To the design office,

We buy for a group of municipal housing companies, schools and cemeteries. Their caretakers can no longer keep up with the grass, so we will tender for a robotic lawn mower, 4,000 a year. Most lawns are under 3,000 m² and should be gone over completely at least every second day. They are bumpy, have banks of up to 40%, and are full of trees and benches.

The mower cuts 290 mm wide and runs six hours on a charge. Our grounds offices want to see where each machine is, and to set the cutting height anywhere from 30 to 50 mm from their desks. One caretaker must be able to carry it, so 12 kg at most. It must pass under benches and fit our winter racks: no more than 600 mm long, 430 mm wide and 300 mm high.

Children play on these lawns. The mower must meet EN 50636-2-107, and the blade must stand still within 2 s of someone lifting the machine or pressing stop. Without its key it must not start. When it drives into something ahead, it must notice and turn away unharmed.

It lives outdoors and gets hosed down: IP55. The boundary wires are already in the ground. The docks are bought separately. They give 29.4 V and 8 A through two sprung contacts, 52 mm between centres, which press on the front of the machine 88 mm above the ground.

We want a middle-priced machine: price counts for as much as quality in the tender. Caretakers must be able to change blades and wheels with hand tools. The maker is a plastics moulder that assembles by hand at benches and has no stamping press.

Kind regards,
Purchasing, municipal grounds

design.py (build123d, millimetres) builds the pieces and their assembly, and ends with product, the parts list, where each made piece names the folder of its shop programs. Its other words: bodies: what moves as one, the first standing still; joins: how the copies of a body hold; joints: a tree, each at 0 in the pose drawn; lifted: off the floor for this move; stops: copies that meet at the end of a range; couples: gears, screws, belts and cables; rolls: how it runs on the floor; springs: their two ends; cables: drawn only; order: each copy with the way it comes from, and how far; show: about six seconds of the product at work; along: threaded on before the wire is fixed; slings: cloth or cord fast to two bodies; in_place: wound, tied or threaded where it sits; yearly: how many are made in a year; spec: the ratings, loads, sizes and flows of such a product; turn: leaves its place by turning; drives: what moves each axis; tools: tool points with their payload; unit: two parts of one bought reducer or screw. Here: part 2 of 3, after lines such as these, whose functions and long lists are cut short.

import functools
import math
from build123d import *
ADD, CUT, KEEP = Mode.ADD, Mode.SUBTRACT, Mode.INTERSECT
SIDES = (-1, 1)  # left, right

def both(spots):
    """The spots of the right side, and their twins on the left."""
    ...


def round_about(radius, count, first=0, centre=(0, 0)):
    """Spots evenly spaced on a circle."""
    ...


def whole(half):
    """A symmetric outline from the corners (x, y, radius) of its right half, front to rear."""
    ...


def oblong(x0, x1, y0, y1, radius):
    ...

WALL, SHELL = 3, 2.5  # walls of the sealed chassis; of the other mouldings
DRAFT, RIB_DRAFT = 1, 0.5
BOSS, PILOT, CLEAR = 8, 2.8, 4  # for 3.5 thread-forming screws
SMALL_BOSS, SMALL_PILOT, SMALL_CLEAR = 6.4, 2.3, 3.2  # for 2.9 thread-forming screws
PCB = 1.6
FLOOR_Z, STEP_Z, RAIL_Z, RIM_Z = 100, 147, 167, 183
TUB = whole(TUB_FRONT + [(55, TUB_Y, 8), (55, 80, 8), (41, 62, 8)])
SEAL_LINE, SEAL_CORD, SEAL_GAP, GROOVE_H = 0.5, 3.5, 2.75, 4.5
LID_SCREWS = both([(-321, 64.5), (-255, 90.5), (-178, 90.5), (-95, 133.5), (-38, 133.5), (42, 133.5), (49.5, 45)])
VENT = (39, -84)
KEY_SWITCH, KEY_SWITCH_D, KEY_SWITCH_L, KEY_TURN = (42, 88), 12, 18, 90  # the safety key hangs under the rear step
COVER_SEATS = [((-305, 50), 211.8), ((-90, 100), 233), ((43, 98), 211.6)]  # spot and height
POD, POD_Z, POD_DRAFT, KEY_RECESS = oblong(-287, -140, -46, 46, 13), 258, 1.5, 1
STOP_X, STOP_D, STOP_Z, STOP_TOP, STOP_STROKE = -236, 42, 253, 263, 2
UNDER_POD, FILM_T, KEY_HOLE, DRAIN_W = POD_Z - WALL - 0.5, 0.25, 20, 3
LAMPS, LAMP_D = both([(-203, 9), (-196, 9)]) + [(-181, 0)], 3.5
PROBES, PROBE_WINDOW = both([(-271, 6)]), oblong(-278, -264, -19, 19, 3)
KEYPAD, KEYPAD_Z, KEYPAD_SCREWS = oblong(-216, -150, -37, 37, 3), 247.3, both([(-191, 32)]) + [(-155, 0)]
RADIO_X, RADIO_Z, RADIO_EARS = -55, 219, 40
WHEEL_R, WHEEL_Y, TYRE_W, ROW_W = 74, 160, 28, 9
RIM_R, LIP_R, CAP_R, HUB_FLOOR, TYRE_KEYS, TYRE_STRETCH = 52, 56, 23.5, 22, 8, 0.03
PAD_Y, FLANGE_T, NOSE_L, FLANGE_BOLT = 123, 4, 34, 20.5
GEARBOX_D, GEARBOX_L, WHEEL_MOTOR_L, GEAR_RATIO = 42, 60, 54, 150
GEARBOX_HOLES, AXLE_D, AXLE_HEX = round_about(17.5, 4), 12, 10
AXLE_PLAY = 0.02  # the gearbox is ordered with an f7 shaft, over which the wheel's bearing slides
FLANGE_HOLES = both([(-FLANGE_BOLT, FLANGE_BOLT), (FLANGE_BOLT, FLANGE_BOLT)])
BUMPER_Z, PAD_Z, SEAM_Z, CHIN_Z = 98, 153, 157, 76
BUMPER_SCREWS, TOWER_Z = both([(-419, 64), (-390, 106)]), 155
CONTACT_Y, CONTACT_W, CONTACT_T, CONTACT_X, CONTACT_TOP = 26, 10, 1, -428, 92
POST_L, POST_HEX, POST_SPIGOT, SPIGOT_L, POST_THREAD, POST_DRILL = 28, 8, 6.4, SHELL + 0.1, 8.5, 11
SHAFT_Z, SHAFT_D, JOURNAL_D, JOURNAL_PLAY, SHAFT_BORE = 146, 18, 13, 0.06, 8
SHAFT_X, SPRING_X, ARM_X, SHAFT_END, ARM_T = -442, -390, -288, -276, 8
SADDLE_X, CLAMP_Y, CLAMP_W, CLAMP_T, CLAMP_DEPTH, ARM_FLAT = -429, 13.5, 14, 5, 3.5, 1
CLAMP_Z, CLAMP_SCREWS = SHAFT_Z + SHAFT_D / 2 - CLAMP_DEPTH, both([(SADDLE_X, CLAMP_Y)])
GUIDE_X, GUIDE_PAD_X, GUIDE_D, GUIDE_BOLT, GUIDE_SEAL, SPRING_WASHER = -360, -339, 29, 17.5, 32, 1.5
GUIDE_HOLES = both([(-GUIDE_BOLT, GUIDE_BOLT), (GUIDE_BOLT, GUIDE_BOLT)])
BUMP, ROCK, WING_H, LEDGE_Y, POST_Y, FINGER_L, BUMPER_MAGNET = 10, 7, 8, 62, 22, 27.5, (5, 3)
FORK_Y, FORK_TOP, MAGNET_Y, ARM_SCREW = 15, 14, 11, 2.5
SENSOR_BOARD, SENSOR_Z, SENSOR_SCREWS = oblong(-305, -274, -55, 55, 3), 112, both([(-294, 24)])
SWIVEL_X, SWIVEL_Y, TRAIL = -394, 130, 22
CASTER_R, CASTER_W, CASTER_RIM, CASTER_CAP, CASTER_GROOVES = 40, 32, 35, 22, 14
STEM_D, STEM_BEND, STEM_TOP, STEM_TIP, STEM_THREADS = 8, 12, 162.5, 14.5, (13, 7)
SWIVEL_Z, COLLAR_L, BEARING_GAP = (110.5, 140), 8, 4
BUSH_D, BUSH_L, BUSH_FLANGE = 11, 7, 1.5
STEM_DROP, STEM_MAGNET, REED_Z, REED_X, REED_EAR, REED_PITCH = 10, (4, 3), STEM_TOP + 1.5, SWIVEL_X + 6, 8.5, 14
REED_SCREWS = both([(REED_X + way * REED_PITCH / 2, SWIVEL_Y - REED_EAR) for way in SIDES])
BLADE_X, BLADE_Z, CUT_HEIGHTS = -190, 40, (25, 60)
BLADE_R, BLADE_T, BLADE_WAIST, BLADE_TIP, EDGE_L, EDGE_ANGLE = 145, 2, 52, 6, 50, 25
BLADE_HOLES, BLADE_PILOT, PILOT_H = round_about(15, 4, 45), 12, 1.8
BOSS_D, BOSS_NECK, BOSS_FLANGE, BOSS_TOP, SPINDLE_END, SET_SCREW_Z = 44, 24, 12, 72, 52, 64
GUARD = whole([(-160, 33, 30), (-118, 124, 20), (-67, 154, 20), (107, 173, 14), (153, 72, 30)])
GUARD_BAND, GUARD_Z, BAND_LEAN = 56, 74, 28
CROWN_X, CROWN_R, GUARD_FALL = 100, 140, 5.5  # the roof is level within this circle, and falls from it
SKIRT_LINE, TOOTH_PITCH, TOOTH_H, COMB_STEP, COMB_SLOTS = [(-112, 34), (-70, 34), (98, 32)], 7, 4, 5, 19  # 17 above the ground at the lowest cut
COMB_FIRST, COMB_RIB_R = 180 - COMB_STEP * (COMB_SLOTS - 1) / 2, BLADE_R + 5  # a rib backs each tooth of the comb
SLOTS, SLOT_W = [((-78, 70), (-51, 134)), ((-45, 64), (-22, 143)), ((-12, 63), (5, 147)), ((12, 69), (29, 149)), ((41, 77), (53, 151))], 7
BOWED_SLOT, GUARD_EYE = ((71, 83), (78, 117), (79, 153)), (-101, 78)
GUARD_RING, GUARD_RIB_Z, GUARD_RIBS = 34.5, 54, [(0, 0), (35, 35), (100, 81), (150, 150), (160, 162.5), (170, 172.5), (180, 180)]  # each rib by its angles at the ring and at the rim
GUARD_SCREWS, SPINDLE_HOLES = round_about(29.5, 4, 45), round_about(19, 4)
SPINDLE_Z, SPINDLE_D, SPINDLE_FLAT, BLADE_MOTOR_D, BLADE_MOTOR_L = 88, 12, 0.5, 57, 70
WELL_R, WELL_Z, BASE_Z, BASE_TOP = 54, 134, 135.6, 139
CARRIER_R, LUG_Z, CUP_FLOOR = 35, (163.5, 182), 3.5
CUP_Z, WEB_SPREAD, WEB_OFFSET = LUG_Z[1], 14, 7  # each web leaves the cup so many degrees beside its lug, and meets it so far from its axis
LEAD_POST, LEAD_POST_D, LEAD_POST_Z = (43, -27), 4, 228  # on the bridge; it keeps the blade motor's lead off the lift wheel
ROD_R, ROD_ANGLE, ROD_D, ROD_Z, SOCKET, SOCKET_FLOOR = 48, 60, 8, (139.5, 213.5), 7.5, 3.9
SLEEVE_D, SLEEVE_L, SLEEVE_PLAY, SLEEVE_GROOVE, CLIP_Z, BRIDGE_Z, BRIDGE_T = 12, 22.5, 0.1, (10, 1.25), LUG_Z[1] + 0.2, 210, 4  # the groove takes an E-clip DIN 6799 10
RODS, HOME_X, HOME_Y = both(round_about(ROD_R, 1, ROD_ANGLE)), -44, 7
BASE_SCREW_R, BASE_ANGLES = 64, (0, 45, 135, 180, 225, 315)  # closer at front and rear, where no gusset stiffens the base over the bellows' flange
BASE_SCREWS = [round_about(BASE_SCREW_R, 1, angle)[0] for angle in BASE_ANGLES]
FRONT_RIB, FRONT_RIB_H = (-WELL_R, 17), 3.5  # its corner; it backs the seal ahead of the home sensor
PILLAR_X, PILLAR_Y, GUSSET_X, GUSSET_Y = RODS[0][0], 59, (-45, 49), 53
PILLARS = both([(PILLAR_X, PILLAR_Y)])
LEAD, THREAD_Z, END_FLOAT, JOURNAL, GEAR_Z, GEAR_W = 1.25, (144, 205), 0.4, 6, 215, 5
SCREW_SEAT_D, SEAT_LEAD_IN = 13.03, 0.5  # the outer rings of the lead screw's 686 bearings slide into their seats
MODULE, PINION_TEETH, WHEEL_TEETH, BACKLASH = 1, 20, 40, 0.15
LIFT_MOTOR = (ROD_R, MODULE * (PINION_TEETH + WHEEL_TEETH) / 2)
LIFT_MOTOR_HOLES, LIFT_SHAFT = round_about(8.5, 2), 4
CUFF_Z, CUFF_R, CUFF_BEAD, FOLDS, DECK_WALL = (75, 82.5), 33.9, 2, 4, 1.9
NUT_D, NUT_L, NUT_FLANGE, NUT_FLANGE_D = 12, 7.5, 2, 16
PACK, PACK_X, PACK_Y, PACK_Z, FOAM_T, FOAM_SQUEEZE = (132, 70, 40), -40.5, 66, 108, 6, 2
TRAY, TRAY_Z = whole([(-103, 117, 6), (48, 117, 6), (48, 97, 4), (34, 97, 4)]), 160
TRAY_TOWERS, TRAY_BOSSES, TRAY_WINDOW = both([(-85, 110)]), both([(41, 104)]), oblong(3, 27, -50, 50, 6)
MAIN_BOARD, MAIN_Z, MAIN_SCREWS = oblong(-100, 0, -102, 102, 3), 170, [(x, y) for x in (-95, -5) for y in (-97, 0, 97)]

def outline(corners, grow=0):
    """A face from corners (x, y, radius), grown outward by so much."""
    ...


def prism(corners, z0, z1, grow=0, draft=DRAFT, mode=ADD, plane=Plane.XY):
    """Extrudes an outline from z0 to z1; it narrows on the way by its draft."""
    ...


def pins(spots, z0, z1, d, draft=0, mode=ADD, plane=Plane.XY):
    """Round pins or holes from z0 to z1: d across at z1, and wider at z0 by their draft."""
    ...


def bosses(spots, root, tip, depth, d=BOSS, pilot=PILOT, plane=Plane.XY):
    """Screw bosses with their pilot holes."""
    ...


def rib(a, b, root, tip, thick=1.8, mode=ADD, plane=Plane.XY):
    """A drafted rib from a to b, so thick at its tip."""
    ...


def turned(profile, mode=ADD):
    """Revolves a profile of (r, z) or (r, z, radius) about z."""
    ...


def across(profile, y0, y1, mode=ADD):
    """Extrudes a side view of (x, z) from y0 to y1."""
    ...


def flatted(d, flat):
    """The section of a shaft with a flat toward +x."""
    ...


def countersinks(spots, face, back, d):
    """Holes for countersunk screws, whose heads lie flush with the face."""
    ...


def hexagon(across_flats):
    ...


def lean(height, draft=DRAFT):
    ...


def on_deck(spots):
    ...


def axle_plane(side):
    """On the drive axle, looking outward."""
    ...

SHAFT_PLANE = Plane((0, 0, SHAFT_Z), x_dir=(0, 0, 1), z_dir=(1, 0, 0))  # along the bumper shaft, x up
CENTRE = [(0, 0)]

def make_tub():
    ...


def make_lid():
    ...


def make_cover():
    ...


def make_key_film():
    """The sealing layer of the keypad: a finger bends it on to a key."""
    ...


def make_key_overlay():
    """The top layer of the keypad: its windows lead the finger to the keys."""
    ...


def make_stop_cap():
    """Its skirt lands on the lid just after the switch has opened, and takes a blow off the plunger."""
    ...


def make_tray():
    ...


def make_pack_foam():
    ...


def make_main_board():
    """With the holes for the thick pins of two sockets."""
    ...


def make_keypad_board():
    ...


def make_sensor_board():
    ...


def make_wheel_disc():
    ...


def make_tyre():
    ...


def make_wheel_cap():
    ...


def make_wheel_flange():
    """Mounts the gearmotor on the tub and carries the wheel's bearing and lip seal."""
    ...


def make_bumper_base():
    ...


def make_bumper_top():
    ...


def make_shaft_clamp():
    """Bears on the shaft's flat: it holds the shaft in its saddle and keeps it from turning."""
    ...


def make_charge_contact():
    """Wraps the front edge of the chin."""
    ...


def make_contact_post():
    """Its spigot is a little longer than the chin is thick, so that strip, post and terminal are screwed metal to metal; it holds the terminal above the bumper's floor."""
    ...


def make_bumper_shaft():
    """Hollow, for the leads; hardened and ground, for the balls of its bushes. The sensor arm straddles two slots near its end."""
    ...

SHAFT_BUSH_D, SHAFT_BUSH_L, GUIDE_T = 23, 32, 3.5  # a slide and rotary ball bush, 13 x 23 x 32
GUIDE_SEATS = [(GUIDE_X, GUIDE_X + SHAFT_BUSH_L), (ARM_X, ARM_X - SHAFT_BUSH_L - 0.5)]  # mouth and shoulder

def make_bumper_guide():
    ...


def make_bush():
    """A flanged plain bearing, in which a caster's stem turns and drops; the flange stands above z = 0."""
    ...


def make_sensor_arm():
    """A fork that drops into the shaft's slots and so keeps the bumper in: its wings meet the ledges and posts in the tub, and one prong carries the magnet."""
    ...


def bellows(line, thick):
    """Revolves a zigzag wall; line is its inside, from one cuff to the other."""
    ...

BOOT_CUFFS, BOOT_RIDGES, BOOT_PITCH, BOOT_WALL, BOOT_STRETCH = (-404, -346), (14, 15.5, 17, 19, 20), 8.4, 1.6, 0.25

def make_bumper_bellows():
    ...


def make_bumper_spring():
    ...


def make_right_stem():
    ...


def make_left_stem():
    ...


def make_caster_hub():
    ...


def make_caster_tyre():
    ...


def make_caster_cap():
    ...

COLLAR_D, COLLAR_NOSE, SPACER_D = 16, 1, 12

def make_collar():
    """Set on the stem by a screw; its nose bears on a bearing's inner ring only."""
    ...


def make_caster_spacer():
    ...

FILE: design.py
# Cutting deck and lift

@functools.cache
def guard_form(inset):
    """The guard above its skirt: the outside, or with an inset the room inside."""
    top, reach = GUARD_Z - inset, 300
    with BuildPart() as form:
        prism(GUARD, GUARD_BAND, top + 1, -inset * 1.1, BAND_LEAN)
        roof = [(CROWN_X, 0), (CROWN_X + reach, 0), (CROWN_X + reach, top - lean(reach - CROWN_R, GUARD_FALL)), (CROWN_X + CROWN_R, top), (CROWN_X, top)]
        revolve(Plane.XZ * outline(roof), Axis((CROWN_X, 0, 0), (0, 0, 1)), mode=KEEP)
    return form.part


def skirt_edge():
    """The toothed lower edge of the guard in side view."""
    (x0, z0), (x1, z1), (x2, z2) = SKIRT_LINE
    edge = []
    for k in range((x2 - x0) // TOOTH_PITCH):
        x = x0 + k * TOOTH_PITCH
        z = z1 + (z2 - z1) * max(x - x1, 0) / (x2 - x1)
        edge += [(x + 1.2, z), (x + 2.2, z + TOOTH_H), (x + 4.8, z + TOOTH_H), (x + 5.8, z)]
    return [(-180, z0), *edge, (180, edge[-1][1]), (180, 0), (-180, 0)]


def guard_ribs():
    """A ring round the screws, ribs from it to the rim, between the slots, and a rib from the roof down each tooth of the comb."""
    with BuildPart() as room:
        add(guard_form(WALL / 2))
        prism(GUARD, GUARD_BAND, SKIRT_LINE[0][1], -WALL / 2 * 1.1, 0)
    with BuildPart() as ribs:
        turned([(GUARD_RING - 1, GUARD_RIB_Z), (GUARD_RING + 1, GUARD_RIB_Z), (GUARD_RING + 1.2, GUARD_Z), (GUARD_RING - 1.2, GUARD_Z)])
        for inner, outer in sorted({(side * a % 360, side * b % 360) for a, b in GUARD_RIBS for side in SIDES}):
            rib(*round_about(GUARD_RING, 1, inner), *round_about(190, 1, outer), GUARD_Z, GUARD_RIB_Z, 2)
        for angle in (COMB_FIRST + COMB_STEP * (k + 0.5) for k in range(COMB_SLOTS - 1)):
            rib(*round_about(COMB_RIB_R, 1, angle), *round_about(180, 1, angle), GUARD_Z, SKIRT_LINE[0][1] + 1, 2)
        add(room.part, mode=KEEP)
    return ribs.part


def make_guard():
    with BuildPart() as guard:
        # Skirt, toothed along the sides, with a comb in front that stands the grass up
        prism(GUARD, GUARD_BAND, 15, draft=RIB_DRAFT)
        prism(GUARD, 15, GUARD_BAND, -WALL * 1.1 + lean(GUARD_BAND - 15, RIB_DRAFT), RIB_DRAFT, CUT)
        across(skirt_edge(), -180, 180, CUT)
        for angle in (COMB_FIRST + COMB_STEP * k for k in range(COMB_SLOTS)):
            rib(*round_about(140, 1, angle), *round_about(180, 1, angle), 30, GUARD_BAND - 3, 7, CUT)
        add(guard_form(0))
        add(guard_form(WALL), mode=CUT)
        add(guard_ribs())
        with BuildSketch(Plane.XY.offset(GUARD_BAND + 4)):
            for side in SIDES:
                for ends in SLOTS:
                    SlotArc(Edge.make_line(*((x, side * y) for x, y in ends)), SLOT_W)
                SlotArc(Edge.make_three_point_arc(*((x, side * y) for x, y in BOWED_SLOT)), SLOT_W)
            Circle(BOSS_D / 2 + 1)
            with Locations(both([GUARD_EYE])):
                Circle(5)
            with Locations(GUARD_SCREWS):
                Circle(CLEAR / 2)
        extrude(amount=20, mode=CUT)
    return guard.part


def blade_corners():
    """The star: four points, with a rounded waist between them."""
    tip = math.sqrt(BLADE_R ** 2 - BLADE_TIP ** 2)
    point = [(tip, -BLADE_TIP, 0), (tip, BLADE_TIP, 0), (BLADE_WAIST / math.sqrt(2), BLADE_WAIST / math.sqrt(2), 20)]
    return [(x * c - y * s, x * s + y * c, r) for c, s in ((1, 0), (0, 1), (-1, 0), (0, -1)) for x, y, r in point]


def cutting_edges():
    """Both flanks of each point, for the blade turns both ways; the metal lies to the left of each."""
    corners, edges = [Vector(x, y) for x, y, _ in blade_corners()], []
    for k in range(0, 12, 3):
        come, go = (corners[k] - corners[k - 1]).normalized(), (corners[k + 2] - corners[k + 1]).normalized()
        edges += [(corners[k] - come * EDGE_L, corners[k] + come * 4), (corners[k + 1] - go * 4, corners[k + 1] + go * EDGE_L)]
    return edges


def make_blade():
    with BuildPart() as blade:
        prism(blade_corners(), 0, BLADE_T, draft=0)
        pins(CENTRE, 0, BLADE_T, BLADE_PILOT + 0.2, mode=CUT)
        pins(BLADE_HOLES, 0, BLADE_T, 5.5, mode=CUT)
        for start, end in cutting_edges():
            way = (end - start).normalized()
            bevel = outline([(0, 0), (3 / math.tan(math.radians(EDGE_ANGLE)), 3), (-1, 3), (-1, 0)])
            extrude(Plane(start, x_dir=(-way.Y, way.X, 0), z_dir=way) * bevel, (end - start).length, mode=CUT)
    return blade.part


def make_blade_boss():
    seat = BLADE_Z + BLADE_T
    with BuildPart() as boss:
        turned([(2.25, seat - PILOT_H), (BLADE_PILOT / 2, seat - PILOT_H), (BLADE_PILOT / 2, seat), (BOSS_D / 2 - 0.5, seat), (BOSS_D / 2, seat + 0.5), (BOSS_D / 2, seat + BOSS_FLANGE - 0.5), (BOSS_D / 2 - 0.5, seat + BOSS_FLANGE),
                (BOSS_NECK / 2, seat + BOSS_FLANGE), (BOSS_NECK / 2, BOSS_TOP - 0.5), (BOSS_NECK / 2 - 0.5, BOSS_TOP), (SPINDLE_D / 2 + 0.5, BOSS_TOP), (SPINDLE_D / 2, BOSS_TOP - 0.5), (SPINDLE_D / 2, SPINDLE_END), (2.25, SPINDLE_END)])
        pins(BLADE_HOLES, seat, seat + BOSS_FLANGE, 5, mode=CUT)
        pins([(0, SET_SCREW_Z)], 0, BOSS_NECK, 5, mode=CUT, plane=Plane.YZ)
    return boss.part


def make_carrier():
    """The cup that holds the blade motor, with lugs for the guide rods and the lead nut. Two webs box each lug to the cup over its whole height, for a knock on the guard twists it."""
    plate, floor, lugs = LUG_Z[0], SPINDLE_Z - CUP_FLOOR, RODS + [(ROD_R, 0)]
    foot = CARRIER_R - lean(plate - GUARD_Z, RIB_DRAFT)
    with BuildPart() as carrier:
        with BuildSketch(Plane.XY.offset(plate)):
            Circle(CARRIER_R + 2)
            for x, y in RODS:
                SlotCenterPoint((x * 0.75, y * 0.75), (x, y), 20)
            SlotCenterPoint(((ROD_R + HOME_X) / 2, 0), (ROD_R, 0), 20)
        extrude(amount=WALL)
        pins(CENTRE, plate, GUARD_Z, 2 * foot, RIB_DRAFT)
        chamfer(carrier.edges().sort_by(Axis.Z)[0], 0.5)  # leads into the bellows' cuff
        pins(CENTRE, plate + WALL, CUP_Z, 2 * CARRIER_R, DRAFT)
        pins(lugs, plate + WALL, LUG_Z[1], 17, RIB_DRAFT)
        pins([(HOME_X, 0)], plate + WALL, plate + 5, 10, DRAFT)
        for lug, angle in zip(lugs, (-ROD_ANGLE, ROD_ANGLE, 0)):
            for side in SIDES:
                rib(*round_about(CARRIER_R - WALL / 2, 1, angle + side * WEB_SPREAD), *round_about(WEB_OFFSET, 1, angle + side * 90, lug), plate + WALL, CUP_Z - 0.5, 2.4)
        pins(CENTRE, CUP_Z, SPINDLE_Z, 2 * (foot - WALL), RIB_DRAFT, CUT)
        pins(CENTRE, GUARD_Z, floor, 2 * (foot - WALL), DRAFT, CUT)
        bosses(GUARD_SCREWS, floor, GUARD_Z, 11.5)
        pins(CENTRE, floor, SPINDLE_Z - 11, 28, DRAFT)
        turned([(0, SPINDLE_Z), (12.55, SPINDLE_Z), (12.55, SPINDLE_Z - 2.2), (7, SPINDLE_Z - 2.2), (7, SPINDLE_Z - 4), (10.8, SPINDLE_Z - 4), (10.9, SPINDLE_Z - 10.5), (11.4, SPINDLE_Z - 11), (0, SPINDLE_Z - 11)], CUT)
        pins(SPINDLE_HOLES, SPINDLE_Z, floor, 4.5, DRAFT, CUT)
        pins(RODS, *LUG_Z, SLEEVE_D, mode=CUT)
        pins(lugs[2:], plate, plate + NUT_L, NUT_D, mode=CUT)
        pins(lugs[2:], LUG_Z[1], plate + NUT_L, NUT_D - 1.5, DRAFT, CUT)
        pins([(HOME_X, 0)], plate, plate + 3, 6.05, mode=CUT)
    return carrier.part


def deck_line():
    pitch = (WELL_Z - 3 - CUFF_Z[1]) / FOLDS
    line = [(CUFF_R, CUFF_Z[0]), (CUFF_R, CUFF_Z[1])]
    for k in range(FOLDS):
        line += [(45, CUFF_Z[1] + (k + 0.55) * pitch), (38, CUFF_Z[1] + (k + 1) * pitch)]
    return line + [(38, WELL_Z + 1)]


def make_deck_bellows():
    with BuildPart() as boot:
        bellows(deck_line(), DECK_WALL)
        turned([(r, z) for r, z, _ in oblong(CUFF_R + 1, CUFF_R + DECK_WALL + 1, CUFF_Z[0], CUFF_Z[0] + CUFF_BEAD, 0)])  # keeps the tie on the cuff
        turned([(38, WELL_Z), (WELL_R + 3.5, WELL_Z), (WELL_R + 3.5, WELL_Z + 2), (38, WELL_Z + 2)])
    return boot.part


def rod_sockets(end, way):
    """A rod's end sits in each, on a countersunk screw; way is 1 if the rod rises from it."""
    mouth = end + way * SOCKET
    pins(RODS, end, mouth, ROD_D + 0.05, mode=CUT)
    pins(RODS, mouth, mouth - way * 0.6, ROD_D, 45, CUT)
    countersinks(RODS, end - way * SOCKET_FLOOR, end, 4)


def screw_seat(mouth, shoulder):
    """The seat of a 686 bearing, with its lead-in."""
    pins([(ROD_R, 0)], mouth, shoulder, SCREW_SEAT_D, mode=CUT)
    pins([(ROD_R, 0)], mouth, mouth + math.copysign(SEAT_LEAD_IN, shoulder - mouth), SCREW_SEAT_D, 45, CUT)


def lift_gussets():
    """From each pillar to the base's screws ahead of it and behind it."""
    (front, rear), top = GUSSET_X, BRIDGE_Z - 3
    with BuildPart() as gussets:
        for side in SIDES:
            for x in GUSSET_X:
                rib((PILLAR_X, side * PILLAR_Y), (x, side * GUSSET_Y), BASE_TOP, top, 2)
        across([(front, BASE_TOP), (rear, BASE_TOP), (rear - 1, BASE_TOP + 3), (PILLAR_X + 3, top), (PILLAR_X - 3, top), (front + 1, BASE_TOP + 3)], -70, 70, KEEP)
    return gussets.part


def make_lift_base():
    """Clamps the bellows on the well, and carries the guide rods and the lead screw's lower bearing. Two braced pillars hold the bridge, so that the rods are held at both ends."""
    screw, mouth = [(ROD_R, 0)], ROD_Z[0] + SOCKET
    with BuildPart() as base:
        with BuildSketch(Plane.XY.offset(BASE_Z)):
            Circle(WELL_R + 5)
            for angle in BASE_ANGLES[:3]:
                SlotCenterToCenter(2 * BASE_SCREW_R, 11, rotation=angle)
            add(outline(whole([(GUSSET_X[0] - 7, GUSSET_Y + 4, 5), (PILLAR_X + 3, PILLAR_Y + 8, 12), (GUSSET_X[1] + 4, GUSSET_Y + 4, 5)])))
        extrude(amount=BASE_TOP - BASE_Z, taper=DRAFT)
        pins(CENTRE, BASE_TOP, BASE_Z, 2 * CARRIER_R + 3, DRAFT, CUT)
        pins(BASE_SCREWS, BASE_TOP, BASE_Z, CLEAR, DRAFT, CUT)
        pins(RODS, BASE_TOP, mouth, 14, DRAFT)
        pins(screw, BASE_TOP, THREAD_Z[0], 18, DRAFT)
        for x, y in RODS:
            rib((-38, y), (38, y), BASE_TOP, mouth - 1, 2.4)
            rib((x, y), screw[0], BASE_TOP, THREAD_Z[0] - 0.5, 2.4)
        for (_, y), corner in zip(RODS, both([FRONT_RIB])):
            rib((-37, y), corner, BASE_TOP, BASE_TOP + FRONT_RIB_H, 2.4)
        rib(*both([FRONT_RIB]), BASE_TOP, BASE_TOP + FRONT_RIB_H, 2.4)
        pins(both([FRONT_RIB]), BASE_TOP, BASE_TOP + FRONT_RIB_H, 3, DRAFT)
        add(lift_gussets())
        pins(PILLARS, BASE_TOP, BRIDGE_Z - 14, 11, DRAFT)
        pins(PILLARS, BASE_Z, BRIDGE_Z - 16.5, 6, DRAFT, CUT)
        bosses(PILLARS, BRIDGE_Z - 14, BRIDGE_Z, 13.2)
        rod_sockets(ROD_Z[0], 1)
        screw_seat(THREAD_Z[0], BASE_TOP)
        pins(screw, BASE_TOP, BASE_TOP - 1, 10.5, mode=CUT)
        prism(oblong(HOME_X - 4.2, HOME_X + 4.2, HOME_Y - 12.2, HOME_Y + 12.2, 0), BASE_TOP, BASE_TOP - 1, draft=0, mode=CUT)
    return base.part


def make_lift_bridge():
    """Ties the rods to the pillars, and carries the lift motor and the lead screw's upper bearing; the blade motor lifts out past it."""
    top, screw = BRIDGE_Z + BRIDGE_T, [(ROD_R, 0)]
    motor_holes = [(LIFT_MOTOR[0] + x, LIFT_MOTOR[1] + y) for x, y in LIFT_MOTOR_HOLES]
    with BuildPart() as bridge:
        with BuildSketch(Plane.XY.offset(BRIDGE_Z)):
            SlotArc(Edge.make_circle(ROD_R - 2.5, start_angle=-ROD_ANGLE, end_angle=ROD_ANGLE), 29)
            with Locations(LIFT_MOTOR):
                Circle(15)
            for x, y in PILLARS:
                SlotCenterPoint((x, 0.85 * y), (x, y), 15)
        extrude(amount=BRIDGE_T, taper=DRAFT)
        pins(RODS, BRIDGE_Z, ROD_Z[1] - SOCKET, 14, DRAFT)
        pins(RODS, top, ROD_Z[1] + SOCKET_FLOOR, 14, DRAFT)
        rod_sockets(ROD_Z[1], -1)
        pins(screw, BRIDGE_Z, THREAD_Z[1], 18, DRAFT)
        screw_seat(THREAD_Z[1], BRIDGE_Z)
        pins(screw, BRIDGE_Z, top, 10.5, mode=CUT)
        pins([LIFT_MOTOR], BRIDGE_Z, top, 7.1, mode=CUT)
        countersinks(motor_holes, top, BRIDGE_Z, 3)
        pins(PILLARS, top, BRIDGE_Z, CLEAR, DRAFT, CUT)
        pins([LEAD_POST], top, LEAD_POST_Z, LEAD_POST_D, DRAFT)
    return bridge.part


def make_guide_sleeve():
    """Slides on a rod; its flange and an E-clip hold it in the carrier, and its ends are the lift's stops."""
    r, bore, groove = SLEEVE_D / 2 - 0.02, (ROD_D + SLEEVE_PLAY) / 2, CLIP_Z - LUG_Z[0]
    with BuildPart() as sleeve:
        turned([(bore, -BUSH_FLANGE), (SLEEVE_D / 2 + 2, -BUSH_FLANGE), (SLEEVE_D / 2 + 2, 0), (r, 0), (r, groove), (SLEEVE_GROOVE[0] / 2, groove), (SLEEVE_GROOVE[0] / 2, groove + SLEEVE_GROOVE[1]),
                (r, groove + SLEEVE_GROOVE[1]), (r, SLEEVE_L - 0.4), (r - 0.4, SLEEVE_L), (bore, SLEEVE_L)])
    return sleeve.part


ROD_THREAD, ROD_DRILL = 9, 12


def make_guide_rod():
    r, length = ROD_D / 2, ROD_Z[1] - ROD_Z[0]
    with BuildPart() as rod:
        turned([(0, 0), (r - 0.5, 0), (r, 0.5), (r, length - 0.5), (r - 0.5, length), (0, length)])
        for end, way in ((0, 1), (length, -1)):
            pins(CENTRE, end, end + way * ROD_THREAD, 4, mode=CUT)
            pins(CENTRE, end, end + way * ROD_DRILL, 3.3, mode=CUT)
    return rod.part


GEAR_FLAT, SCREW_ENDS = 0.8, (BASE_TOP + 0.2, GEAR_Z + GEAR_W + 2)


def make_lead_screw():
    """M8 between two journals."""
    r, (foot, top), (low, high) = JOURNAL / 2, SCREW_ENDS, THREAD_Z
    with BuildPart() as screw:
        turned([(0, foot), (r - 0.4, foot), (r, foot + 0.4), (r, low), (3.4, low), (4, low + 0.6), (4, high - END_FLOAT - 0.6), (3.4, high - END_FLOAT), (r, high - END_FLOAT), (r, top - 0.4), (r - 0.4, top), (0, top)])
        prism(oblong(r - GEAR_FLAT, 5, -5, 5, 0), GEAR_Z, top, draft=0, mode=CUT)
    return screw.part


def make_lead_nut():
    """Knurled, and pressed into the carrier from below."""
    r = NUT_D / 2 + 0.04
    with BuildPart() as nut:
        turned([(4, -NUT_FLANGE), (NUT_FLANGE_D / 2, -NUT_FLANGE), (NUT_FLANGE_D / 2, 0), (r, 0), (r, NUT_L - 1), (r - 0.5, NUT_L - 0.5), (4, NUT_L - 0.5)])
    return nut.part


def involute_teeth(teeth):
    """A spur gear's outline, 20 degrees; a tooth stands on +x."""
    pitch = MODULE * teeth / 2
    base, root, tip = pitch * math.cos(math.radians(20)), pitch - 1.25 * MODULE, pitch + MODULE
    unroll = lambda r: math.sqrt(max(r / base, 1) ** 2 - 1) - math.acos(min(base / r, 1))
    half = lambda r: (math.pi * MODULE - BACKLASH) / 4 / pitch + unroll(pitch) - unroll(r)
    edges = []
    for k in range(teeth):
        at = lambda r, way, n=k: Vector(r * math.cos(2 * math.pi * n / teeth + way * half(r)), r * math.sin(2 * math.pi * n / teeth + way * half(r)))
        edges += [Edge.make_three_point_arc(at(root, -1), at(pitch, -1), at(tip, -1)), Edge.make_line(at(tip, -1), at(tip, 1)),
                  Edge.make_three_point_arc(at(tip, 1), at(pitch, 1), at(root, 1)), Edge.make_line(at(root, 1), at(root, -1, k + 1))]
    return Face(Wire(edges))


def spur_gear(teeth, bore, flat):
    hub, rim = bore / 2 + 2, MODULE * (teeth / 2 - 3)
    with BuildPart() as gear:
        extrude(involute_teeth(teeth), GEAR_W)
        turned([(hub, GEAR_W), (rim, GEAR_W), (rim - 0.2, SHELL), (hub + 0.2, SHELL)], CUT)
        extrude(flatted(bore - 0.08, flat), GEAR_W, mode=CUT)
    return gear.part


def make_lift_wheel():
    return spur_gear(WHEEL_TEETH, JOURNAL, GEAR_FLAT)


def make_lift_pinion():
    return spur_gear(PINION_TEETH, LIFT_SHAFT, 0.5)


# Bought parts

def ring(bore, d, height):
    with BuildPart() as part:
        pins(CENTRE, 0, height, d)
        if bore:
            pins(CENTRE, 0, height, bore, mode=CUT)
    return part.part


def outer_ring(bore, d, width):
    """A bearing's outer ring, with its balls and its two seals set back from the faces."""
    r, land = d / 2, 0.85 * d / 2
    with BuildPart() as race:
        turned([(r, 0), (r, width), (land, width), (land, width - 0.4), (bore / 2, width - 0.4), (bore / 2, 0.4), (land, 0.4), (land, 0)])
    return race.part


def with_balls(race, mode):
    with BuildPart() as part:
        add(race)
        with Locations((0, 0, 2.5)):
            Torus(4.75, 1 if mode == ADD else 1.05, mode=mode)
    return part.part


@functools.cache
def tapping_screw(d, length):
    head, high = 0.945 * d, 0.83 * d
    with BuildPart() as screw:
        turned([(0, -length), (d / 10, -length), (d / 2, 0.8 * d - length), (d / 2, 0), (head, 0), (head, 0.58 * high), (0.68 * head, high), (0, high)])
        with Locations((0, 0, high)):
            Box(d, d / 5, high, mode=CUT)
            Box(d / 5, d, high, mode=CUT)
    return screw.part


@functools.cache
def socket_screw(d, length, button=False):
    r, tip = d / 2, [(0, -length), (0.39 * d, -length), (d / 2, 0.12 * d - length)]
    head, high = (0.95 * d, 0.55 * d) if button else (0.875 * d, d)
    with BuildPart() as screw:
        crown = [(head, 0.15 * high), (0.72 * d, 0.7 * high), (0.42 * d, high)] if button else [(head, 0.9 * high), (0.9 * head, high)]
        turned(tip + [(r, 0), (head, 0), *crown, (0, high)])
        prism(hexagon(0.62 * d if button else 0.75 * d), high, 0.45 * high, draft=0, mode=CUT)
    return screw.part


def countersunk_screw(d, length):
    with BuildPart() as screw:
        turned([(0, -length), (0.39 * d, -length), (d / 2, 0.12 * d - length), (d / 2, -0.62 * d), (1.12 * d, 0), (0, 0)])
        prism(hexagon(0.62 * d), 0, -0.4 * d, draft=0, mode=CUT)
    return screw.part


def set_screw(d, length):
    with BuildPart() as screw:
        turned([(0, -length), (0.38 * d, -length), (d / 2, 0.6 - length), (d / 2, 0), (0, 0)])
        prism(hexagon(d / 2), 0, -2.3, draft=0, mode=CUT)
    return screw.part


def hex_nut(d, flats, height, nylon=0):
    with BuildPart() as nut:
        prism(hexagon(flats), 0, height, draft=0)
        if nylon:
            turned([(0, height), (6.1, height), (5.2, height + nylon), (0, height + nylon)])
        pins(CENTRE, 0, height + nylon, d, mode=CUT)
    return nut.part


def o_ring(bore, cord):
    with BuildPart() as seal:
        Torus((bore + cord) / 2, cord / 2)
    return seal.part


def lip_seal(bore, d, width):
    with BuildPart() as seal:
        turned([(d / 2, 0), (d / 2, width), (bore / 2 + 1, width), (bore / 2, 1.5), (bore / 2 + 1.6, 1), (bore / 2 + 2, width - 1.2), (d / 2 - 1.2, width - 1.2), (d / 2 - 1.2, 0)])
    return seal.part


def e_clip(groove, d, thick):
    with BuildPart() as clip:
        add(ring(groove, d, thick))
        prism(whole([(0, 0.43 * groove, 0), (groove / 3, 0.43 * groove, 0), (d / 2 + 0.5, 0.54 * groove, 0)]), 0, thick, draft=0, mode=CUT)
    return clip.part


def push_on_ring(bore, d):
    with BuildPart() as washer:
        turned([(bore / 2 - 0.03, 0.7), (bore / 2 + 1.3, 0), (d / 2, 0), (d / 2, 0.3), (bore / 2 + 1.4, 0.3), (bore / 2 - 0.03, 1.1)])
    return washer.part


TERMINAL_T, BARREL_L, PROBE_REACH, CONTACT_REACH, TERMINAL_TURN = 0.8, 8, 7, 8.2, 30

def ring_terminal(screw, reach):
    """Bent at a right angle: its barrel stands beside the screw, so far toward +x."""
    with BuildPart() as terminal:
        with BuildSketch():
            Circle(screw)
            SlotCenterPoint((reach / 2, 0), (reach, 0), screw)
            Circle(screw / 2 + 0.15, mode=CUT)
        extrude(amount=TERMINAL_T)
        pins([(reach, 0)], 0, BARREL_L, screw)
    return terminal.part


def seal_cord():
    with BuildPart() as cord:
        path = outline(TUB, SEAL_LINE).outer_wire()
        sweep(Face(Wire.make_circle(SEAL_CORD / 2, Plane(path @ 0, z_dir=path % 0))), path)
    return cord.part


def gearbox_housing():
    with BuildPart() as housing:
        turned([(AXLE_D / 2 + 0.05, 2), (11, 2), (11, 0), (GEARBOX_D / 2, 0), (GEARBOX_D / 2, -GEARBOX_L), (5, -GEARBOX_L), (5, 4 - GEARBOX_L), (18, 4 - GEARBOX_L), (18, -10), (AXLE_D / 2 + 0.05, -10)])
        pins(GEARBOX_HOLES, 0, -8, 4, mode=CUT)
    return housing.part


AXLE_END = WHEEL_Y - PAD_Y + HUB_FLOOR - SHELL


def gearbox_output():
    """The planet carriers and the hexagon shaft, tapped M5."""
    r, shoulder = (AXLE_D - AXLE_PLAY) / 2, WHEEL_Y - PAD_Y - 0.5
    with BuildPart() as output:
        turned([(0, 14 - GEARBOX_L), (4.5, 14 - GEARBOX_L), (4.5, 4.2 - GEARBOX_L), (17.5, 4.2 - GEARBOX_L), (17.5, -10.1), (r, -10.1), (r, shoulder), (0, shoulder)])
        prism(hexagon(AXLE_HEX), shoulder, AXLE_END, draft=0)
        pins(CENTRE, AXLE_END, AXLE_END - 15, 5, mode=CUT)
    return output.part


def stator(d, length, shaft, rotor):
    """A brushless motor's case and windings, with its face at z = 0."""
    r, s = d / 2, shaft / 2 + 0.05
    turned([(s, 0), (r, 0), (r, -8), (r - 0.5, -8), (r - 0.5, 10 - length), (r, 10 - length), (r, 1 - length), (r - 1, -length), (0, -length),
            (0, 2 - length), (s, 2 - length), (s, 10 - length), (rotor / 2 + 0.5, 10 - length), (rotor / 2 + 0.5, -10), (s, -10)])


def rotor(length, shaft, d, end):
    turned([(0, 2.1 - length), (shaft / 2, 2.1 - length), (shaft / 2, 10.1 - length), (d / 2, 10.1 - length), (d / 2, -10.1), (shaft / 2, -10.1), (shaft / 2, end - 0.5), (shaft / 2 - 0.5, end), (0, end)])


def wheel_stator():
    with BuildPart() as case:
        stator(GEARBOX_D, WHEEL_MOTOR_L, 5, 18)
    return case.part


def wheel_rotor():
    with BuildPart() as shaft:
        rotor(WHEEL_MOTOR_L, 5, 18, 6)
        pins(CENTRE, 5, 13, 8)  # sun pinion
    return shaft.part


def blade_stator():
    with BuildPart() as case:
        stator(BLADE_MOTOR_D, BLADE_MOTOR_L, SPINDLE_D, 26)
        turned([(SPINDLE_D / 2 + 0.05, 0), (12.5, 0), (12.5, 2), (SPINDLE_D / 2 + 0.05, 2)])
        pins(SPINDLE_HOLES, 0, -8, 4, mode=CUT)
    return case.part


SPINDLE_L = SPINDLE_Z - SPINDLE_END


def blade_rotor():
    with BuildPart() as shaft:
        rotor(BLADE_MOTOR_L, SPINDLE_D, 26, SPINDLE_L)
        prism(oblong(SPINDLE_D / 2 - SPINDLE_FLAT, SPINDLE_D, -5, 5, 0), SPINDLE_L - 18, SPINDLE_L, draft=0, mode=CUT)
        pins(CENTRE, SPINDLE_L, SPINDLE_L - 11, 4, mode=CUT)
    return shaft.part


LIFT_MOTOR_L = 56


def lift_motor():
    with BuildPart() as case:
        turned([(2.03, 2.5), (3.5, 2.5), (3.5, 0), (12.5, 0), (12.5, -21), (12.2, -21), (12.2, -50), (10, -50), (10, -LIFT_MOTOR_L), (0, -LIFT_MOTOR_L), (0, -10), (4.1, -10), (4.1, -7), (2.03, -7)])
        pins(LIFT_MOTOR_HOLES, 0, -5, 3, mode=CUT)
    return case.part


def lift_motor_shaft():
    with BuildPart() as shaft:
        turned([(0, -9.95), (4, -9.95), (4, -7.05), (2, -7.05), (2, 12), (0, 12)])
        prism(oblong(1.5, 3, -3, 3, 0), GEAR_Z - BRIDGE_Z, 12, draft=0, mode=CUT)
    return shaft.part


def battery_pack():
    with BuildPart() as pack:
        Box(*PACK, align=(Align.CENTER, Align.CENTER, Align.MIN))
        fillet(pack.edges().filter_by(Axis.X), 8)
    return pack.part


def radio_module():
    with BuildPart() as module:
        prism(oblong(-22, 22, -32, 32, 4), 0, -12, draft=0)
        prism(oblong(-7, 7, -RADIO_EARS - 6, RADIO_EARS + 6, 3), 0, -SHELL, draft=0)
        pins(both([(0, RADIO_EARS)]), 0, -SHELL, CLEAR, mode=CUT)
    return module.part


SWITCH_L = 24


def stop_switch():
    with BuildPart() as body:
        turned([(5.05, 2), (10, 2), (10, 0), (8, 0), (8, -14), (7, -14), (7, -SWITCH_L), (0, -SWITCH_L), (0, -6 - STOP_STROKE), (6.1, -6 - STOP_STROKE), (6.1, -4), (5.05, -4)])
    return body.part


def stop_plunger():
    with BuildPart() as plunger:
        turned([(0, -6), (6, -6), (6, -4), (5, -4), (5, STOP_TOP - STOP_Z - 2), (0, STOP_TOP - STOP_Z - 2)])
    return plunger.part


def key_switch():
    r = KEY_SWITCH_D / 2
    with BuildPart() as body:
        turned([(3.55, 2), (r + 1.5, 2), (r + 1.5, 0), (r, 0), (r, -10), (r - 0.6, -10), (r - 0.6, -KEY_SWITCH_L), (0, -KEY_SWITCH_L), (0, -9.05), (4.55, -9.05), (4.55, -5.95), (3.55, -5.95)])
    return body.part


def key_barrel():
    """With its key, which pulls out only when it is turned off."""
    with BuildPart() as barrel:
        turned([(0, -9), (4.5, -9), (4.5, -6), (3.5, -6), (3.5, 2), (0, 2)])
        across([(-2.5, 2), (2.5, 2), (2.5, 5), (7, 7, 2), (7, 17, 4), (-7, 17, 4), (-7, 7, 2), (-2.5, 5)], -1, 1)
    return barrel.part


def vent_plug():
    with BuildPart() as vent:
        turned([(0, 2.5), (5.5, 2.5), (5.5, 0), (2.48, 0), (2.48, -WALL), (2.85, -WALL), (2.2, -5), (1.6, -5), (1.6, 1.5), (0, 1.5)])
        turned([(2.85, 0), (4.2, 0), (4.2, 0.75), (2.85, 0.75)], CUT)  # groove for an O-ring 6 x 1
        for legs in (oblong(-3, 3, -0.6, 0.6, 0), oblong(-0.6, 0.6, -3, 3, 0)):
            prism(legs, 0, -5, draft=0, mode=CUT)
    return vent.part


CHARGE_LEAD, REED_LEAD = (2.6, 1.5, -1.4), (2, 1.3, 1.9)  # diameter, and where each pair lies beside and above the shaft's axis


def lead_seal():
    with BuildPart() as grommet:
        turned([(0, -1.5), (6, -1.5), (6, 0), (SHAFT_BORE / 2 + 0.4, 0), (SHAFT_BORE / 2 + 0.4, 6), (SHAFT_BORE / 2 - 0.3, 7), (0, 7)])
        for d, beside, above in (CHARGE_LEAD, REED_LEAD):
            pins(both([(above, beside)]), -1.5, 7, d, mode=CUT)
    return grommet.part


def shaft_bush():
    r, bore = SHAFT_BUSH_D / 2, (JOURNAL_D + JOURNAL_PLAY) / 2
    with BuildPart() as bush:
        turned([(bore, 0), (r - 0.5, 0), (r, -0.5), (r, 0.5 - SHAFT_BUSH_L), (r - 0.5, -SHAFT_BUSH_L), (bore, -SHAFT_BUSH_L)])
    return bush.part


def lift_sensor():
    """The reed lies along x; the flange stands toward +y."""
    with BuildPart() as sensor:
        prism(oblong(-12, 12, -4, 4, 1), 0, 6, draft=0)
        prism(oblong(-11, 11, 0, REED_EAR + 3.5, 2), 0, SHELL, draft=0)
        pins([(way * REED_PITCH / 2, REED_EAR) for way in SIDES], 0, SHELL, SMALL_CLEAR, mode=CUT)
    return sensor.part


def home_sensor():
    with BuildPart() as sensor:
        prism(oblong(-4, 4, -12, 12, 1), 0, 6, draft=0)
    return sensor.part


# Length, width and height of the headers with their keyed plugs; only the header is soldered, but each pair is one piece
PLUG_SIZES = {"Power plug": (9.6, 9.6, 22), "Blade plug": (26.4, 9.6, 22), "Motor plug": (15.6, 7.4, 17), "Charge plug": (10.2, 5.2, 16), "Key plug": (7.9, 8.5, 16),
              "Sensor plug": (19.9, 5.8, 10), "Signal plug": (17.4, 5.8, 10), "Radio plug": (12.4, 5.8, 10), "Stop plug": (9.9, 5.8, 10), "Switch plug": (7.4, 5.8, 10),
              "Lift plug": (13.9, 4.5, 8), "Caster plug": (9.9, 4.5, 8)}
# Only twins share a kind of plug. Those of the charge and caster leads pass through the bumper's spring and bushes
MAIN_PLUGS = {
    "left pack": ("Power plug", -12, -42, 90), "right pack": ("Power plug", -12, 42, 270), "charger": ("Charge plug", -90, -68, 270), "key": ("Key plug", -15, 90, 0),
    "left wheel": ("Motor plug", -12, -20, 90), "right wheel": ("Motor plug", -12, 20, 90), "blade": ("Blade plug", -91, -38, 270),
    "lift": ("Lift plug", -93, 17, 90), "sensors": ("Sensor plug", -93, 72, 90), "keypad": ("Signal plug", -72, 95, 0), "radio": ("Radio plug", -48, 95, 0),
    "casters": ("Caster plug", -93, 36, 90), "home": ("Switch plug", -93, 52, 90), "stop": ("Stop plug", -93, -14, 90),
}
KEYPAD_PLUGS = {"main": ("Signal plug", -163, 0, 90), "rain": ("Switch plug", -211, 0, 90)}  # on the underside
SENSOR_PLUGS = {"main": ("Sensor plug", -299, 40, 90)}


def plug(kind):
    length, width, height = PLUG_SIZES[kind]
    with BuildPart() as housing:
        prism(oblong(-length / 2, length / 2, -width / 2, width / 2, 0), 0, 0.6 * height, draft=0)
        prism(oblong(-length / 2, length / 2, -width / 2, width / 2, 0), 0, height, -0.6, 0)
        prism(oblong(-1.7, 1.7, 0, width / 2 + 0.8, 0), 0.4 * height, 0.9 * height, draft=0)  # key and latch
    return housing.part


def plug_places(kind):
    boards = ((MAIN_PLUGS, MAIN_Z + PCB, 0), (SENSOR_PLUGS, SENSOR_Z + PCB, 0), (KEYPAD_PLUGS, KEYPAD_Z - PCB, 180))
    return [Pos(x, y, z) * Rot(0, 0, turn) * Rot(flip, 0, 0) for plugs, z, flip in boards for name, x, y, turn in plugs.values() if name == kind]


def at(spots, z, down=False, plane=Plane.XY):
    """Places at these spots of a plane; down turns them over."""
    return [plane.location * Pos(x, y, z) * Rot(180 if down else 0, 0, 0) for x, y in spots]


SWIVELS, CONTACTS, CONTACT_SEAT = both([(SWIVEL_X, SWIVEL_Y)]), both([(CONTACT_X, CONTACT_Y)]), CHIN_Z + POST_L
CASTER_PLANES = [Plane((SWIVEL_X + TRAIL, side * SWIVEL_Y, CASTER_R), x_dir=(1, 0, 0), z_dir=(0, side, 0)) for side in SIDES]
AXLE_PLANES = [axle_plane(side) for side in SIDES]
SCREW_SPOT, MOTOR_SPOT = on_deck([(ROD_R, 0)]), on_deck([LIFT_MOTOR])

if __name__ == "__main__":
    deck, along_shaft = Pos(BLADE_X, 0, 0), SHAFT_PLANE.location
    on_axles = lambda z, spots=CENTRE, down=False: [p for plane in AXLE_PLANES for p in at(spots, z, down, plane)]
    on_casters = lambda *heights: [p for plane in CASTER_PLANES for z in heights for p in at(CENTRE, z, plane=plane)]
    copies = lambda places, piece: [place * piece for place in places]
    small_bush, collar, bonded_seal = make_bush(), make_collar(), ring(4.1, 7, 1)
    collars = at(SWIVELS, SWIVEL_Z[0] - BUSH_FLANGE, True) + on_casters(-BEARING_GAP / 2 - 7 - COLLAR_L)
    screw_13, screw_16, board_screw = tapping_screw(3.5, 13), tapping_screw(3.5, 16), tapping_screw(2.9, 9.5)
    seats = [(spot, z) for half, z in COVER_SEATS for spot in both([half])]
    bearing_z = (-BEARING_GAP / 2 - 7, BEARING_GAP / 2)
    assembly = Compound(children=[
        Location() * make_tub(),  # Tub-1
        Location() * make_lid(),  # Lid-1
        Location() * make_cover(),  # Cover-1
        Pos(0, 0, RIM_Z + SEAL_GAP / 2) * seal_cord(),  # Rim seal-1
        *copies(at(LID_SCREWS, RIM_Z - WALL, True), screw_16),  # Lid screw
        *copies([Pos(*spot, z - SHELL - 0.8) for spot, z in seats], ring(4.3, 9, 0.8)),  # Sealing washer
        *copies([at([spot], z - SHELL - 0.8, True)[0] for spot, z in seats], screw_13),  # Cover screw
        Pos(*VENT, STEP_Z + WALL) * vent_plug(),  # Vent-1
        Pos(*VENT, STEP_Z + WALL + 0.25) * o_ring(6, 1),  # Vent O-ring-1
        at([KEY_SWITCH], STEP_Z, True)[0] * key_switch(),  # Key switch-1
        at([KEY_SWITCH], STEP_Z, True)[0] * key_barrel(),  # Key barrel-1
        Pos(*KEY_SWITCH, STEP_Z + WALL) * hex_nut(KEY_SWITCH_D, 14, 2.5),  # Key switch nut-1
        Pos(0, 0, POD_Z - KEY_RECESS) * make_key_film(),  # Key film-1
        Pos(0, 0, POD_Z - KEY_RECESS + FILM_T) * make_key_overlay(),  # Key overlay-1
        *copies(at(LAMPS, POD_Z, True), ring(0, 3.1, 8.5)),  # Light pipe
        Pos(STOP_X, 0, STOP_Z) * stop_switch(),  # Stop switch-1
        Pos(STOP_X, 0, STOP_Z) * stop_plunger(),  # Stop plunger-1
        Pos(STOP_X, 0, STOP_Z) * make_stop_cap(),  # Stop cap-1
        Pos(STOP_X, 0, STOP_Z - SHELL - 3) * hex_nut(16, 19, 3),  # Switch nut-1
        *copies(at(PROBES, POD_Z - KEY_RECESS), ring(3.2, 7, 0.5)),  # Probe washer
        *copies(at(PROBES, POD_Z - KEY_RECESS + 0.5), socket_screw(3, 8, True)),  # Rain probe
        *copies(at(PROBES, UNDER_POD, True), ring_terminal(3, PROBE_REACH)),  # Probe terminal
        *copies(at(PROBES, UNDER_POD - TERMINAL_T, True), hex_nut(3, 5.5, 2.4)),  # Probe nut
        Pos(0, 0, KEYPAD_Z - PCB) * make_keypad_board(),  # Keypad board-1
        *copies(at(KEYPAD_SCREWS, KEYPAD_Z - PCB, True), board_screw),  # Keypad screw
        Pos(RADIO_X, 0, RADIO_Z) * radio_module(),  # Radio module-1
        *copies(at(both([(RADIO_X, RADIO_EARS)]), RADIO_Z - SHELL, True), screw_13),  # Radio screw
        *copies(at(both([(PACK_X, PACK_Y)]), PACK_Z), battery_pack()),  # Battery pack
        *copies(at(both([(PACK_X - 10.5, PACK_Y + 4)]), PACK_Z + PACK[2]), make_pack_foam()),  # Pack foam
        Location() * make_tray(),  # Tray-1
        *copies(at(TRAY_TOWERS + TRAY_BOSSES, TRAY_Z + SHELL), screw_13),  # Tray screw
        Pos(0, 0, MAIN_Z) * make_main_board(),  # Main board-1
        *copies(at(MAIN_SCREWS, MAIN_Z + PCB), board_screw),  # Main board screw
        Pos(0, 0, SENSOR_Z) * make_sensor_board(),  # Sensor board-1
        *copies(at(SENSOR_SCREWS, SENSOR_Z + PCB), board_screw),  # Sensor board screw
        *copies(plug_places("Power plug"), plug("Power plug")),  # Power plug
        *copies(plug_places("Motor plug"), plug("Motor plug")),  # Motor plug
        *copies(plug_places("Signal plug"), plug("Signal plug")),  # Signal plug
        *copies(plug_places("Switch plug"), plug("Switch plug")),  # Switch plug
        *copies(plug_places("Blade plug"), plug("Blade plug")),  # Blade plug
        *copies(plug_places("Charge plug"), plug("Charge plug")),  # Charge plug
        *copies(plug_places("Key plug"), plug("Key plug")),  # Key plug
        *copies(plug_places("Sensor plug"), plug("Sensor plug")),  # Sensor plug
        *copies(plug_places("Radio plug"), plug("Radio plug")),  # Radio plug
        *copies(plug_places("Stop plug"), plug("Stop plug")),  # Stop plug
        *copies(plug_places("Lift plug"), plug("Lift plug")),  # Lift plug
        *copies(plug_places("Caster plug"), plug("Caster plug")),  # Caster plug
        *copies(on_axles(PAD_Y), gearbox_housing()),  # Wheel gearbox
        *copies(on_axles(PAD_Y), gearbox_output()),  # Wheel shaft
        *copies(on_axles(PAD_Y - GEARBOX_L), wheel_stator()),  # Wheel stator
        *copies(on_axles(PAD_Y - GEARBOX_L), wheel_rotor()),  # Wheel rotor
        *copies(on_axles(PAD_Y), make_wheel_flange()),  # Wheel flange
        *copies(on_axles(PAD_Y + 0.5), o_ring(45, 2)),  # Flange O-ring
        *copies(on_axles(PAD_Y + FLANGE_T, GEARBOX_HOLES), bonded_seal),  # Gearbox washer
        *copies(on_axles(PAD_Y + FLANGE_T + 1, GEARBOX_HOLES), socket_screw(4, 10)),  # Gearbox screw
        *copies(on_axles(PAD_Y + FLANGE_T, FLANGE_HOLES), screw_13),  # Flange screw
        *copies(on_axles(PAD_Y + NOSE_L - 10), ring(AXLE_D, 14.9, 5)),  # Wheel bearing inner
        *copies(on_axles(PAD_Y + NOSE_L - 10), outer_ring(15, 21, 5)),  # Wheel bearing outer
        *copies(on_axles(PAD_Y + NOSE_L - 5), lip_seal(AXLE_D - AXLE_PLAY, 22, 5)),  # Wheel seal
        *copies(on_axles(WHEEL_Y), make_wheel_disc()),  # Wheel disc
        *copies(on_axles(WHEEL_Y), make_tyre()),  # Tyre
        *copies(on_axles(WHEEL_Y + HUB_FLOOR), ring(5.3, 10, 1)),  # Wheel washer
        *copies(on_axles(WHEEL_Y + HUB_FLOOR + 1), socket_screw(5, 16, True)),  # Wheel screw
        *copies(on_axles(WHEEL_Y + HUB_FLOOR), make_wheel_cap()),  # Wheel cap
        Location() * make_bumper_base(),  # Bumper base-1
        Location() * make_bumper_top(),  # Bumper top-1
        *copies(at(BUMPER_SCREWS, TOWER_Z - SHELL, True), screw_16),  # Bumper screw
        *copies(at(both([(0, CONTACT_Y)]), 0), make_charge_contact()),  # Charge contact
        *copies(at(CONTACTS, CHIN_Z), make_contact_post()),  # Contact post
        *copies(at(CONTACTS, CHIN_Z - CONTACT_T, True) + at(CONTACTS, CONTACT_SEAT + TERMINAL_T), socket_screw(4, 8, True)),  # Contact screw
        *copies([p * Rot(0, 0, 180 + side * TERMINAL_TURN) for side, p in zip(SIDES, at(CONTACTS, CONTACT_SEAT))], ring_terminal(4, CONTACT_REACH)),  # Contact terminal
        along_shaft * make_bumper_shaft(),  # Bumper shaft-1
        Pos(SADDLE_X, 0, CLAMP_Z) * make_shaft_clamp(),  # Shaft clamp-1
        *copies(at(CLAMP_SCREWS, CLAMP_Z + CLAMP_T), tapping_screw(3.5, 19)),  # Clamp screw
        along_shaft * Pos(0, 0, SHAFT_X) * lead_seal(),  # Lead seal-1
        along_shaft * make_bumper_guide(),  # Bumper guide-1
        along_shaft * Pos(0, 0, GUIDE_PAD_X - 0.5) * o_ring(GUIDE_SEAL, 2),  # Guide O-ring-1
        *copies(at(GUIDE_HOLES, GUIDE_PAD_X - GUIDE_T, True, SHAFT_PLANE), screw_13),  # Guide screw
        *copies(at(CENTRE, GUIDE_X, True, SHAFT_PLANE) + at(CENTRE, GUIDE_SEATS[1][1] + SHAFT_BUSH_L, plane=SHAFT_PLANE), shaft_bush()),  # Shaft bush
        along_shaft * Pos(0, 0, GUIDE_X - SPRING_WASHER) * ring(14, 20, SPRING_WASHER),  # Spring washer-1
        along_shaft * Pos(0, 0, SPRING_X) * make_bumper_spring(),  # Bumper spring-1
        along_shaft * make_bumper_bellows(),  # Bumper bellows-1
        along_shaft * Pos(0, 0, BOOT_CUFFS[0] + 2) * ring(SHAFT_D + 2 * BOOT_WALL - 0.7, SHAFT_D + 2 * BOOT_WALL + 1.1, 3.6),  # Front tie-1
        along_shaft * Pos(0, 0, BOOT_CUFFS[1] - 4.5) * ring(GUIDE_D + 2 * BOOT_WALL - 1, GUIDE_D + 2 * BOOT_WALL + 0.8, 3.6),  # Rear tie-1
        along_shaft * Pos(0, 0, ARM_X) * make_sensor_arm(),  # Sensor arm-1
        Pos(ARM_X + ARM_T / 2, -MAGNET_Y, SHAFT_Z - FINGER_L) * ring(0, *BUMPER_MAGNET),  # Bumper magnet-1
        Pos(ARM_X + ARM_T / 2, 0, SHAFT_Z + FORK_TOP) * socket_screw(ARM_SCREW, 10),  # Arm screw-1
        *copies([Pos(REED_X, side * SWIVEL_Y, REED_Z) * Rot(0, 0, 90 + 90 * side) for side in SIDES], lift_sensor()),  # Lift sensor
        *copies(at(REED_SCREWS, REED_Z, True), board_screw),  # Lift sensor screw
        *copies(at(SWIVELS, STEM_TOP - STEM_MAGNET[1]), ring(0, *STEM_MAGNET)),  # Stem magnet
        Pos(*SWIVELS[0]) * make_left_stem(),  # Left stem-1
        Pos(*SWIVELS[1]) * make_right_stem(),  # Right stem-1
        *copies(at(SWIVELS, SWIVEL_Z[0], True) + at(SWIVELS, SWIVEL_Z[1]), small_bush),  # Bush
        *copies(collars, collar),  # Collar
        *copies([p * Pos(STEM_D / 2 + 4, 0, (COLLAR_L - COLLAR_NOSE) / 2) * Rot(0, 90, 0) for p in collars], set_screw(4, 4)),  # Collar screw
        *copies(at(SWIVELS, SWIVEL_Z[1] + BUSH_FLANGE + STEM_DROP), hex_nut(STEM_D, 13, 6.8, 2.4)),  # Stem nut
        *copies(on_casters(*bearing_z), ring(STEM_D, 12.5, 7)),  # Caster bearing inner
        *copies(on_casters(*bearing_z), outer_ring(12.6, 22, 7)),  # Caster bearing outer
        *copies(on_casters(-BEARING_GAP / 2), make_caster_spacer()),  # Caster spacer
        *copies(on_casters(bearing_z[1] + 7), hex_nut(STEM_D, 13, 4)),  # Axle nut
        *copies(on_casters(0), make_caster_hub()),  # Caster hub
        *copies(on_casters(0), make_caster_tyre()),  # Caster tyre
        *copies(on_casters(bearing_z[1] + 7), make_caster_cap()),  # Caster cap
        deck * make_deck_bellows(),  # Deck bellows-1
        deck * Pos(0, 0, CUFF_Z[0] + CUFF_BEAD + 0.2) * ring(2 * (CUFF_R + DECK_WALL) - 0.2, 2 * (CUFF_R + DECK_WALL) + 2.2, 4.8),  # Deck tie-1
        deck * make_lift_base(),  # Lift base-1
        *copies(at(on_deck(BASE_SCREWS), BASE_TOP), screw_16),  # Lift base screw
        deck * Pos(HOME_X, HOME_Y, BASE_TOP - 1) * home_sensor(),  # Home sensor-1
        *copies(at(on_deck(RODS), ROD_Z[0]), make_guide_rod()),  # Guide rod
        *copies(at(on_deck(RODS), ROD_Z[0] - SOCKET_FLOOR, True) + at(on_deck(RODS), ROD_Z[1] + SOCKET_FLOOR), countersunk_screw(4, 10)),  # Rod screw
        deck * make_lift_bridge(),  # Lift bridge-1
        *copies(at(on_deck(PILLARS), BRIDGE_Z + BRIDGE_T), screw_16),  # Bridge screw
        *copies(at(SCREW_SPOT, BASE_TOP) + at(SCREW_SPOT, THREAD_Z[1] - END_FLOAT), with_balls(ring(JOURNAL, 8.2, 5), CUT)),  # Screw bearing inner
        *copies(at(SCREW_SPOT, BASE_TOP) + at(SCREW_SPOT, THREAD_Z[1] - END_FLOAT), with_balls(outer_ring(8.3, 13, 5), ADD)),  # Screw bearing outer
        Pos(*SCREW_SPOT[0]) * make_lead_screw(),  # Lead screw-1
        Pos(*SCREW_SPOT[0], LUG_Z[0]) * make_lead_nut(),  # Lead nut-1
        Pos(*SCREW_SPOT[0], GEAR_Z) * make_lift_wheel(),  # Lift wheel-1
        Pos(*MOTOR_SPOT[0], GEAR_Z) * Rot(0, 0, 180 / PINION_TEETH) * make_lift_pinion(),  # Lift pinion-1
        Pos(*MOTOR_SPOT[0], BRIDGE_Z) * lift_motor(),  # Lift motor-1
        Pos(*MOTOR_SPOT[0], BRIDGE_Z) * Rot(0, 0, 180 / PINION_TEETH) * lift_motor_shaft(),  # Lift motor shaft-1
        *copies([Pos(*MOTOR_SPOT[0]) * p for p in at(LIFT_MOTOR_HOLES, BRIDGE_Z + BRIDGE_T)], countersunk_screw(3, 8)),  # Lift motor screw
        Pos(*SCREW_SPOT[0], GEAR_Z + GEAR_W) * push_on_ring(JOURNAL, 15),  # Wheel ring-1
        Pos(*MOTOR_SPOT[0], GEAR_Z + GEAR_W) * push_on_ring(LIFT_SHAFT, 11.5),  # Pinion ring-1
        deck * make_carrier(),  # Carrier-1
        *copies(at(on_deck(RODS), LUG_Z[0]), make_guide_sleeve()),  # Guide sleeve
        *copies([p * Rot(0, 0, 180) for p in at(on_deck(RODS), CLIP_Z)], e_clip(SLEEVE_GROOVE[0], 20, 1.2)),  # Sleeve clip
        deck * Pos(HOME_X, 0, LUG_Z[0]) * ring(0, 6, 3),  # Home magnet-1
        deck * Pos(0, 0, SPINDLE_Z - 4) * Rot(180, 0, 0) * lip_seal(SPINDLE_D, 22, 7),  # Spindle seal-1
        deck * Pos(0, 0, SPINDLE_Z) * Rot(180, 0, 0) * blade_stator(),  # Blade stator-1
        deck * Pos(0, 0, SPINDLE_Z) * Rot(180, 0, 0) * blade_rotor(),  # Blade rotor-1
        *copies(at(on_deck(SPINDLE_HOLES), SPINDLE_Z - CUP_FLOOR, True), bonded_seal),  # Blade motor washer
        *copies(at(on_deck(SPINDLE_HOLES), SPINDLE_Z - CUP_FLOOR - 1, True), socket_screw(4, 10)),  # Blade motor screw
        deck * make_guard(),  # Guard-1
        *copies(at(on_deck(GUARD_SCREWS), GUARD_Z - WALL, True), screw_13),  # Guard screw
        deck * make_blade_boss(),  # Blade boss-1
        deck * Pos(SPINDLE_D / 2 - SPINDLE_FLAT + 6, 0, SET_SCREW_Z) * Rot(0, 90, 0) * set_screw(5, 6),  # Boss set screw-1
        deck * Pos(0, 0, BLADE_Z + BLADE_T - PILOT_H) * Rot(180, 0, 0) * socket_screw(4, 20, True),  # Boss screw-1
        deck * Pos(0, 0, BLADE_Z) * make_blade(),  # Blade-1
        *copies(at(on_deck(BLADE_HOLES), BLADE_Z, True), socket_screw(5, 12, True)),  # Blade screw
    ])


UP, DOWN, AHEAD, BACK, LEFT, RIGHT = [0, 0, 1], [0, 0, -1], [-1, 0, 0], [1, 0, 0], [0, -1, 0], [0, 1, 0]
SIDE_NAMES = {1: ("left", LEFT), 2: ("right", RIGHT)}
GLOSS, BLACK, GREY, RUBBER, STEEL = "#08080a plastic", "#1c1d20 plastic", "#3c3f44 plastic", "black rubber", "stainless steel"
GEARMOTOR = "brushless motor 24 V 30 W 6500 rpm with Hall sensors and rear lead exit, on a 42 mm planetary gearbox 150:1"
BLADE_MOTOR = "brushless motor 57 mm 24 V 120 W 3000 rpm with Hall sensors, winding thermistor, 12 mm shaft and two ball bearings"
LIFT_GEARMOTOR = "gear motor 25 mm 24 V 4 W 200 rpm with encoder"
STOP_SWITCH = "sealed push button switch 16 mm IP67 with panel seal, normally closed, 30 V 2 A, with return spring"
SAFETY_KEY = "sealed key switch 12 mm IP65 with panel seal, on-off with detents, 30 V 2 A"


def numbers(name, *which):
    return [f"{name}-{n}" for n in which]


def first(name, count):
    return numbers(name, *range(1, count + 1))


def made(name, material, finish, **more):
    return {name: {"folder": name.lower().replace(" ", "_"), "material": material, "finish": finish, **more}}


def tapped(d, pitch, spots, z0, z1, male=False):
    return [{"male": male, "d": d, "pitch": pitch, "from": [x, y, z0], "to": [x, y, z1]} for x, y in spots]
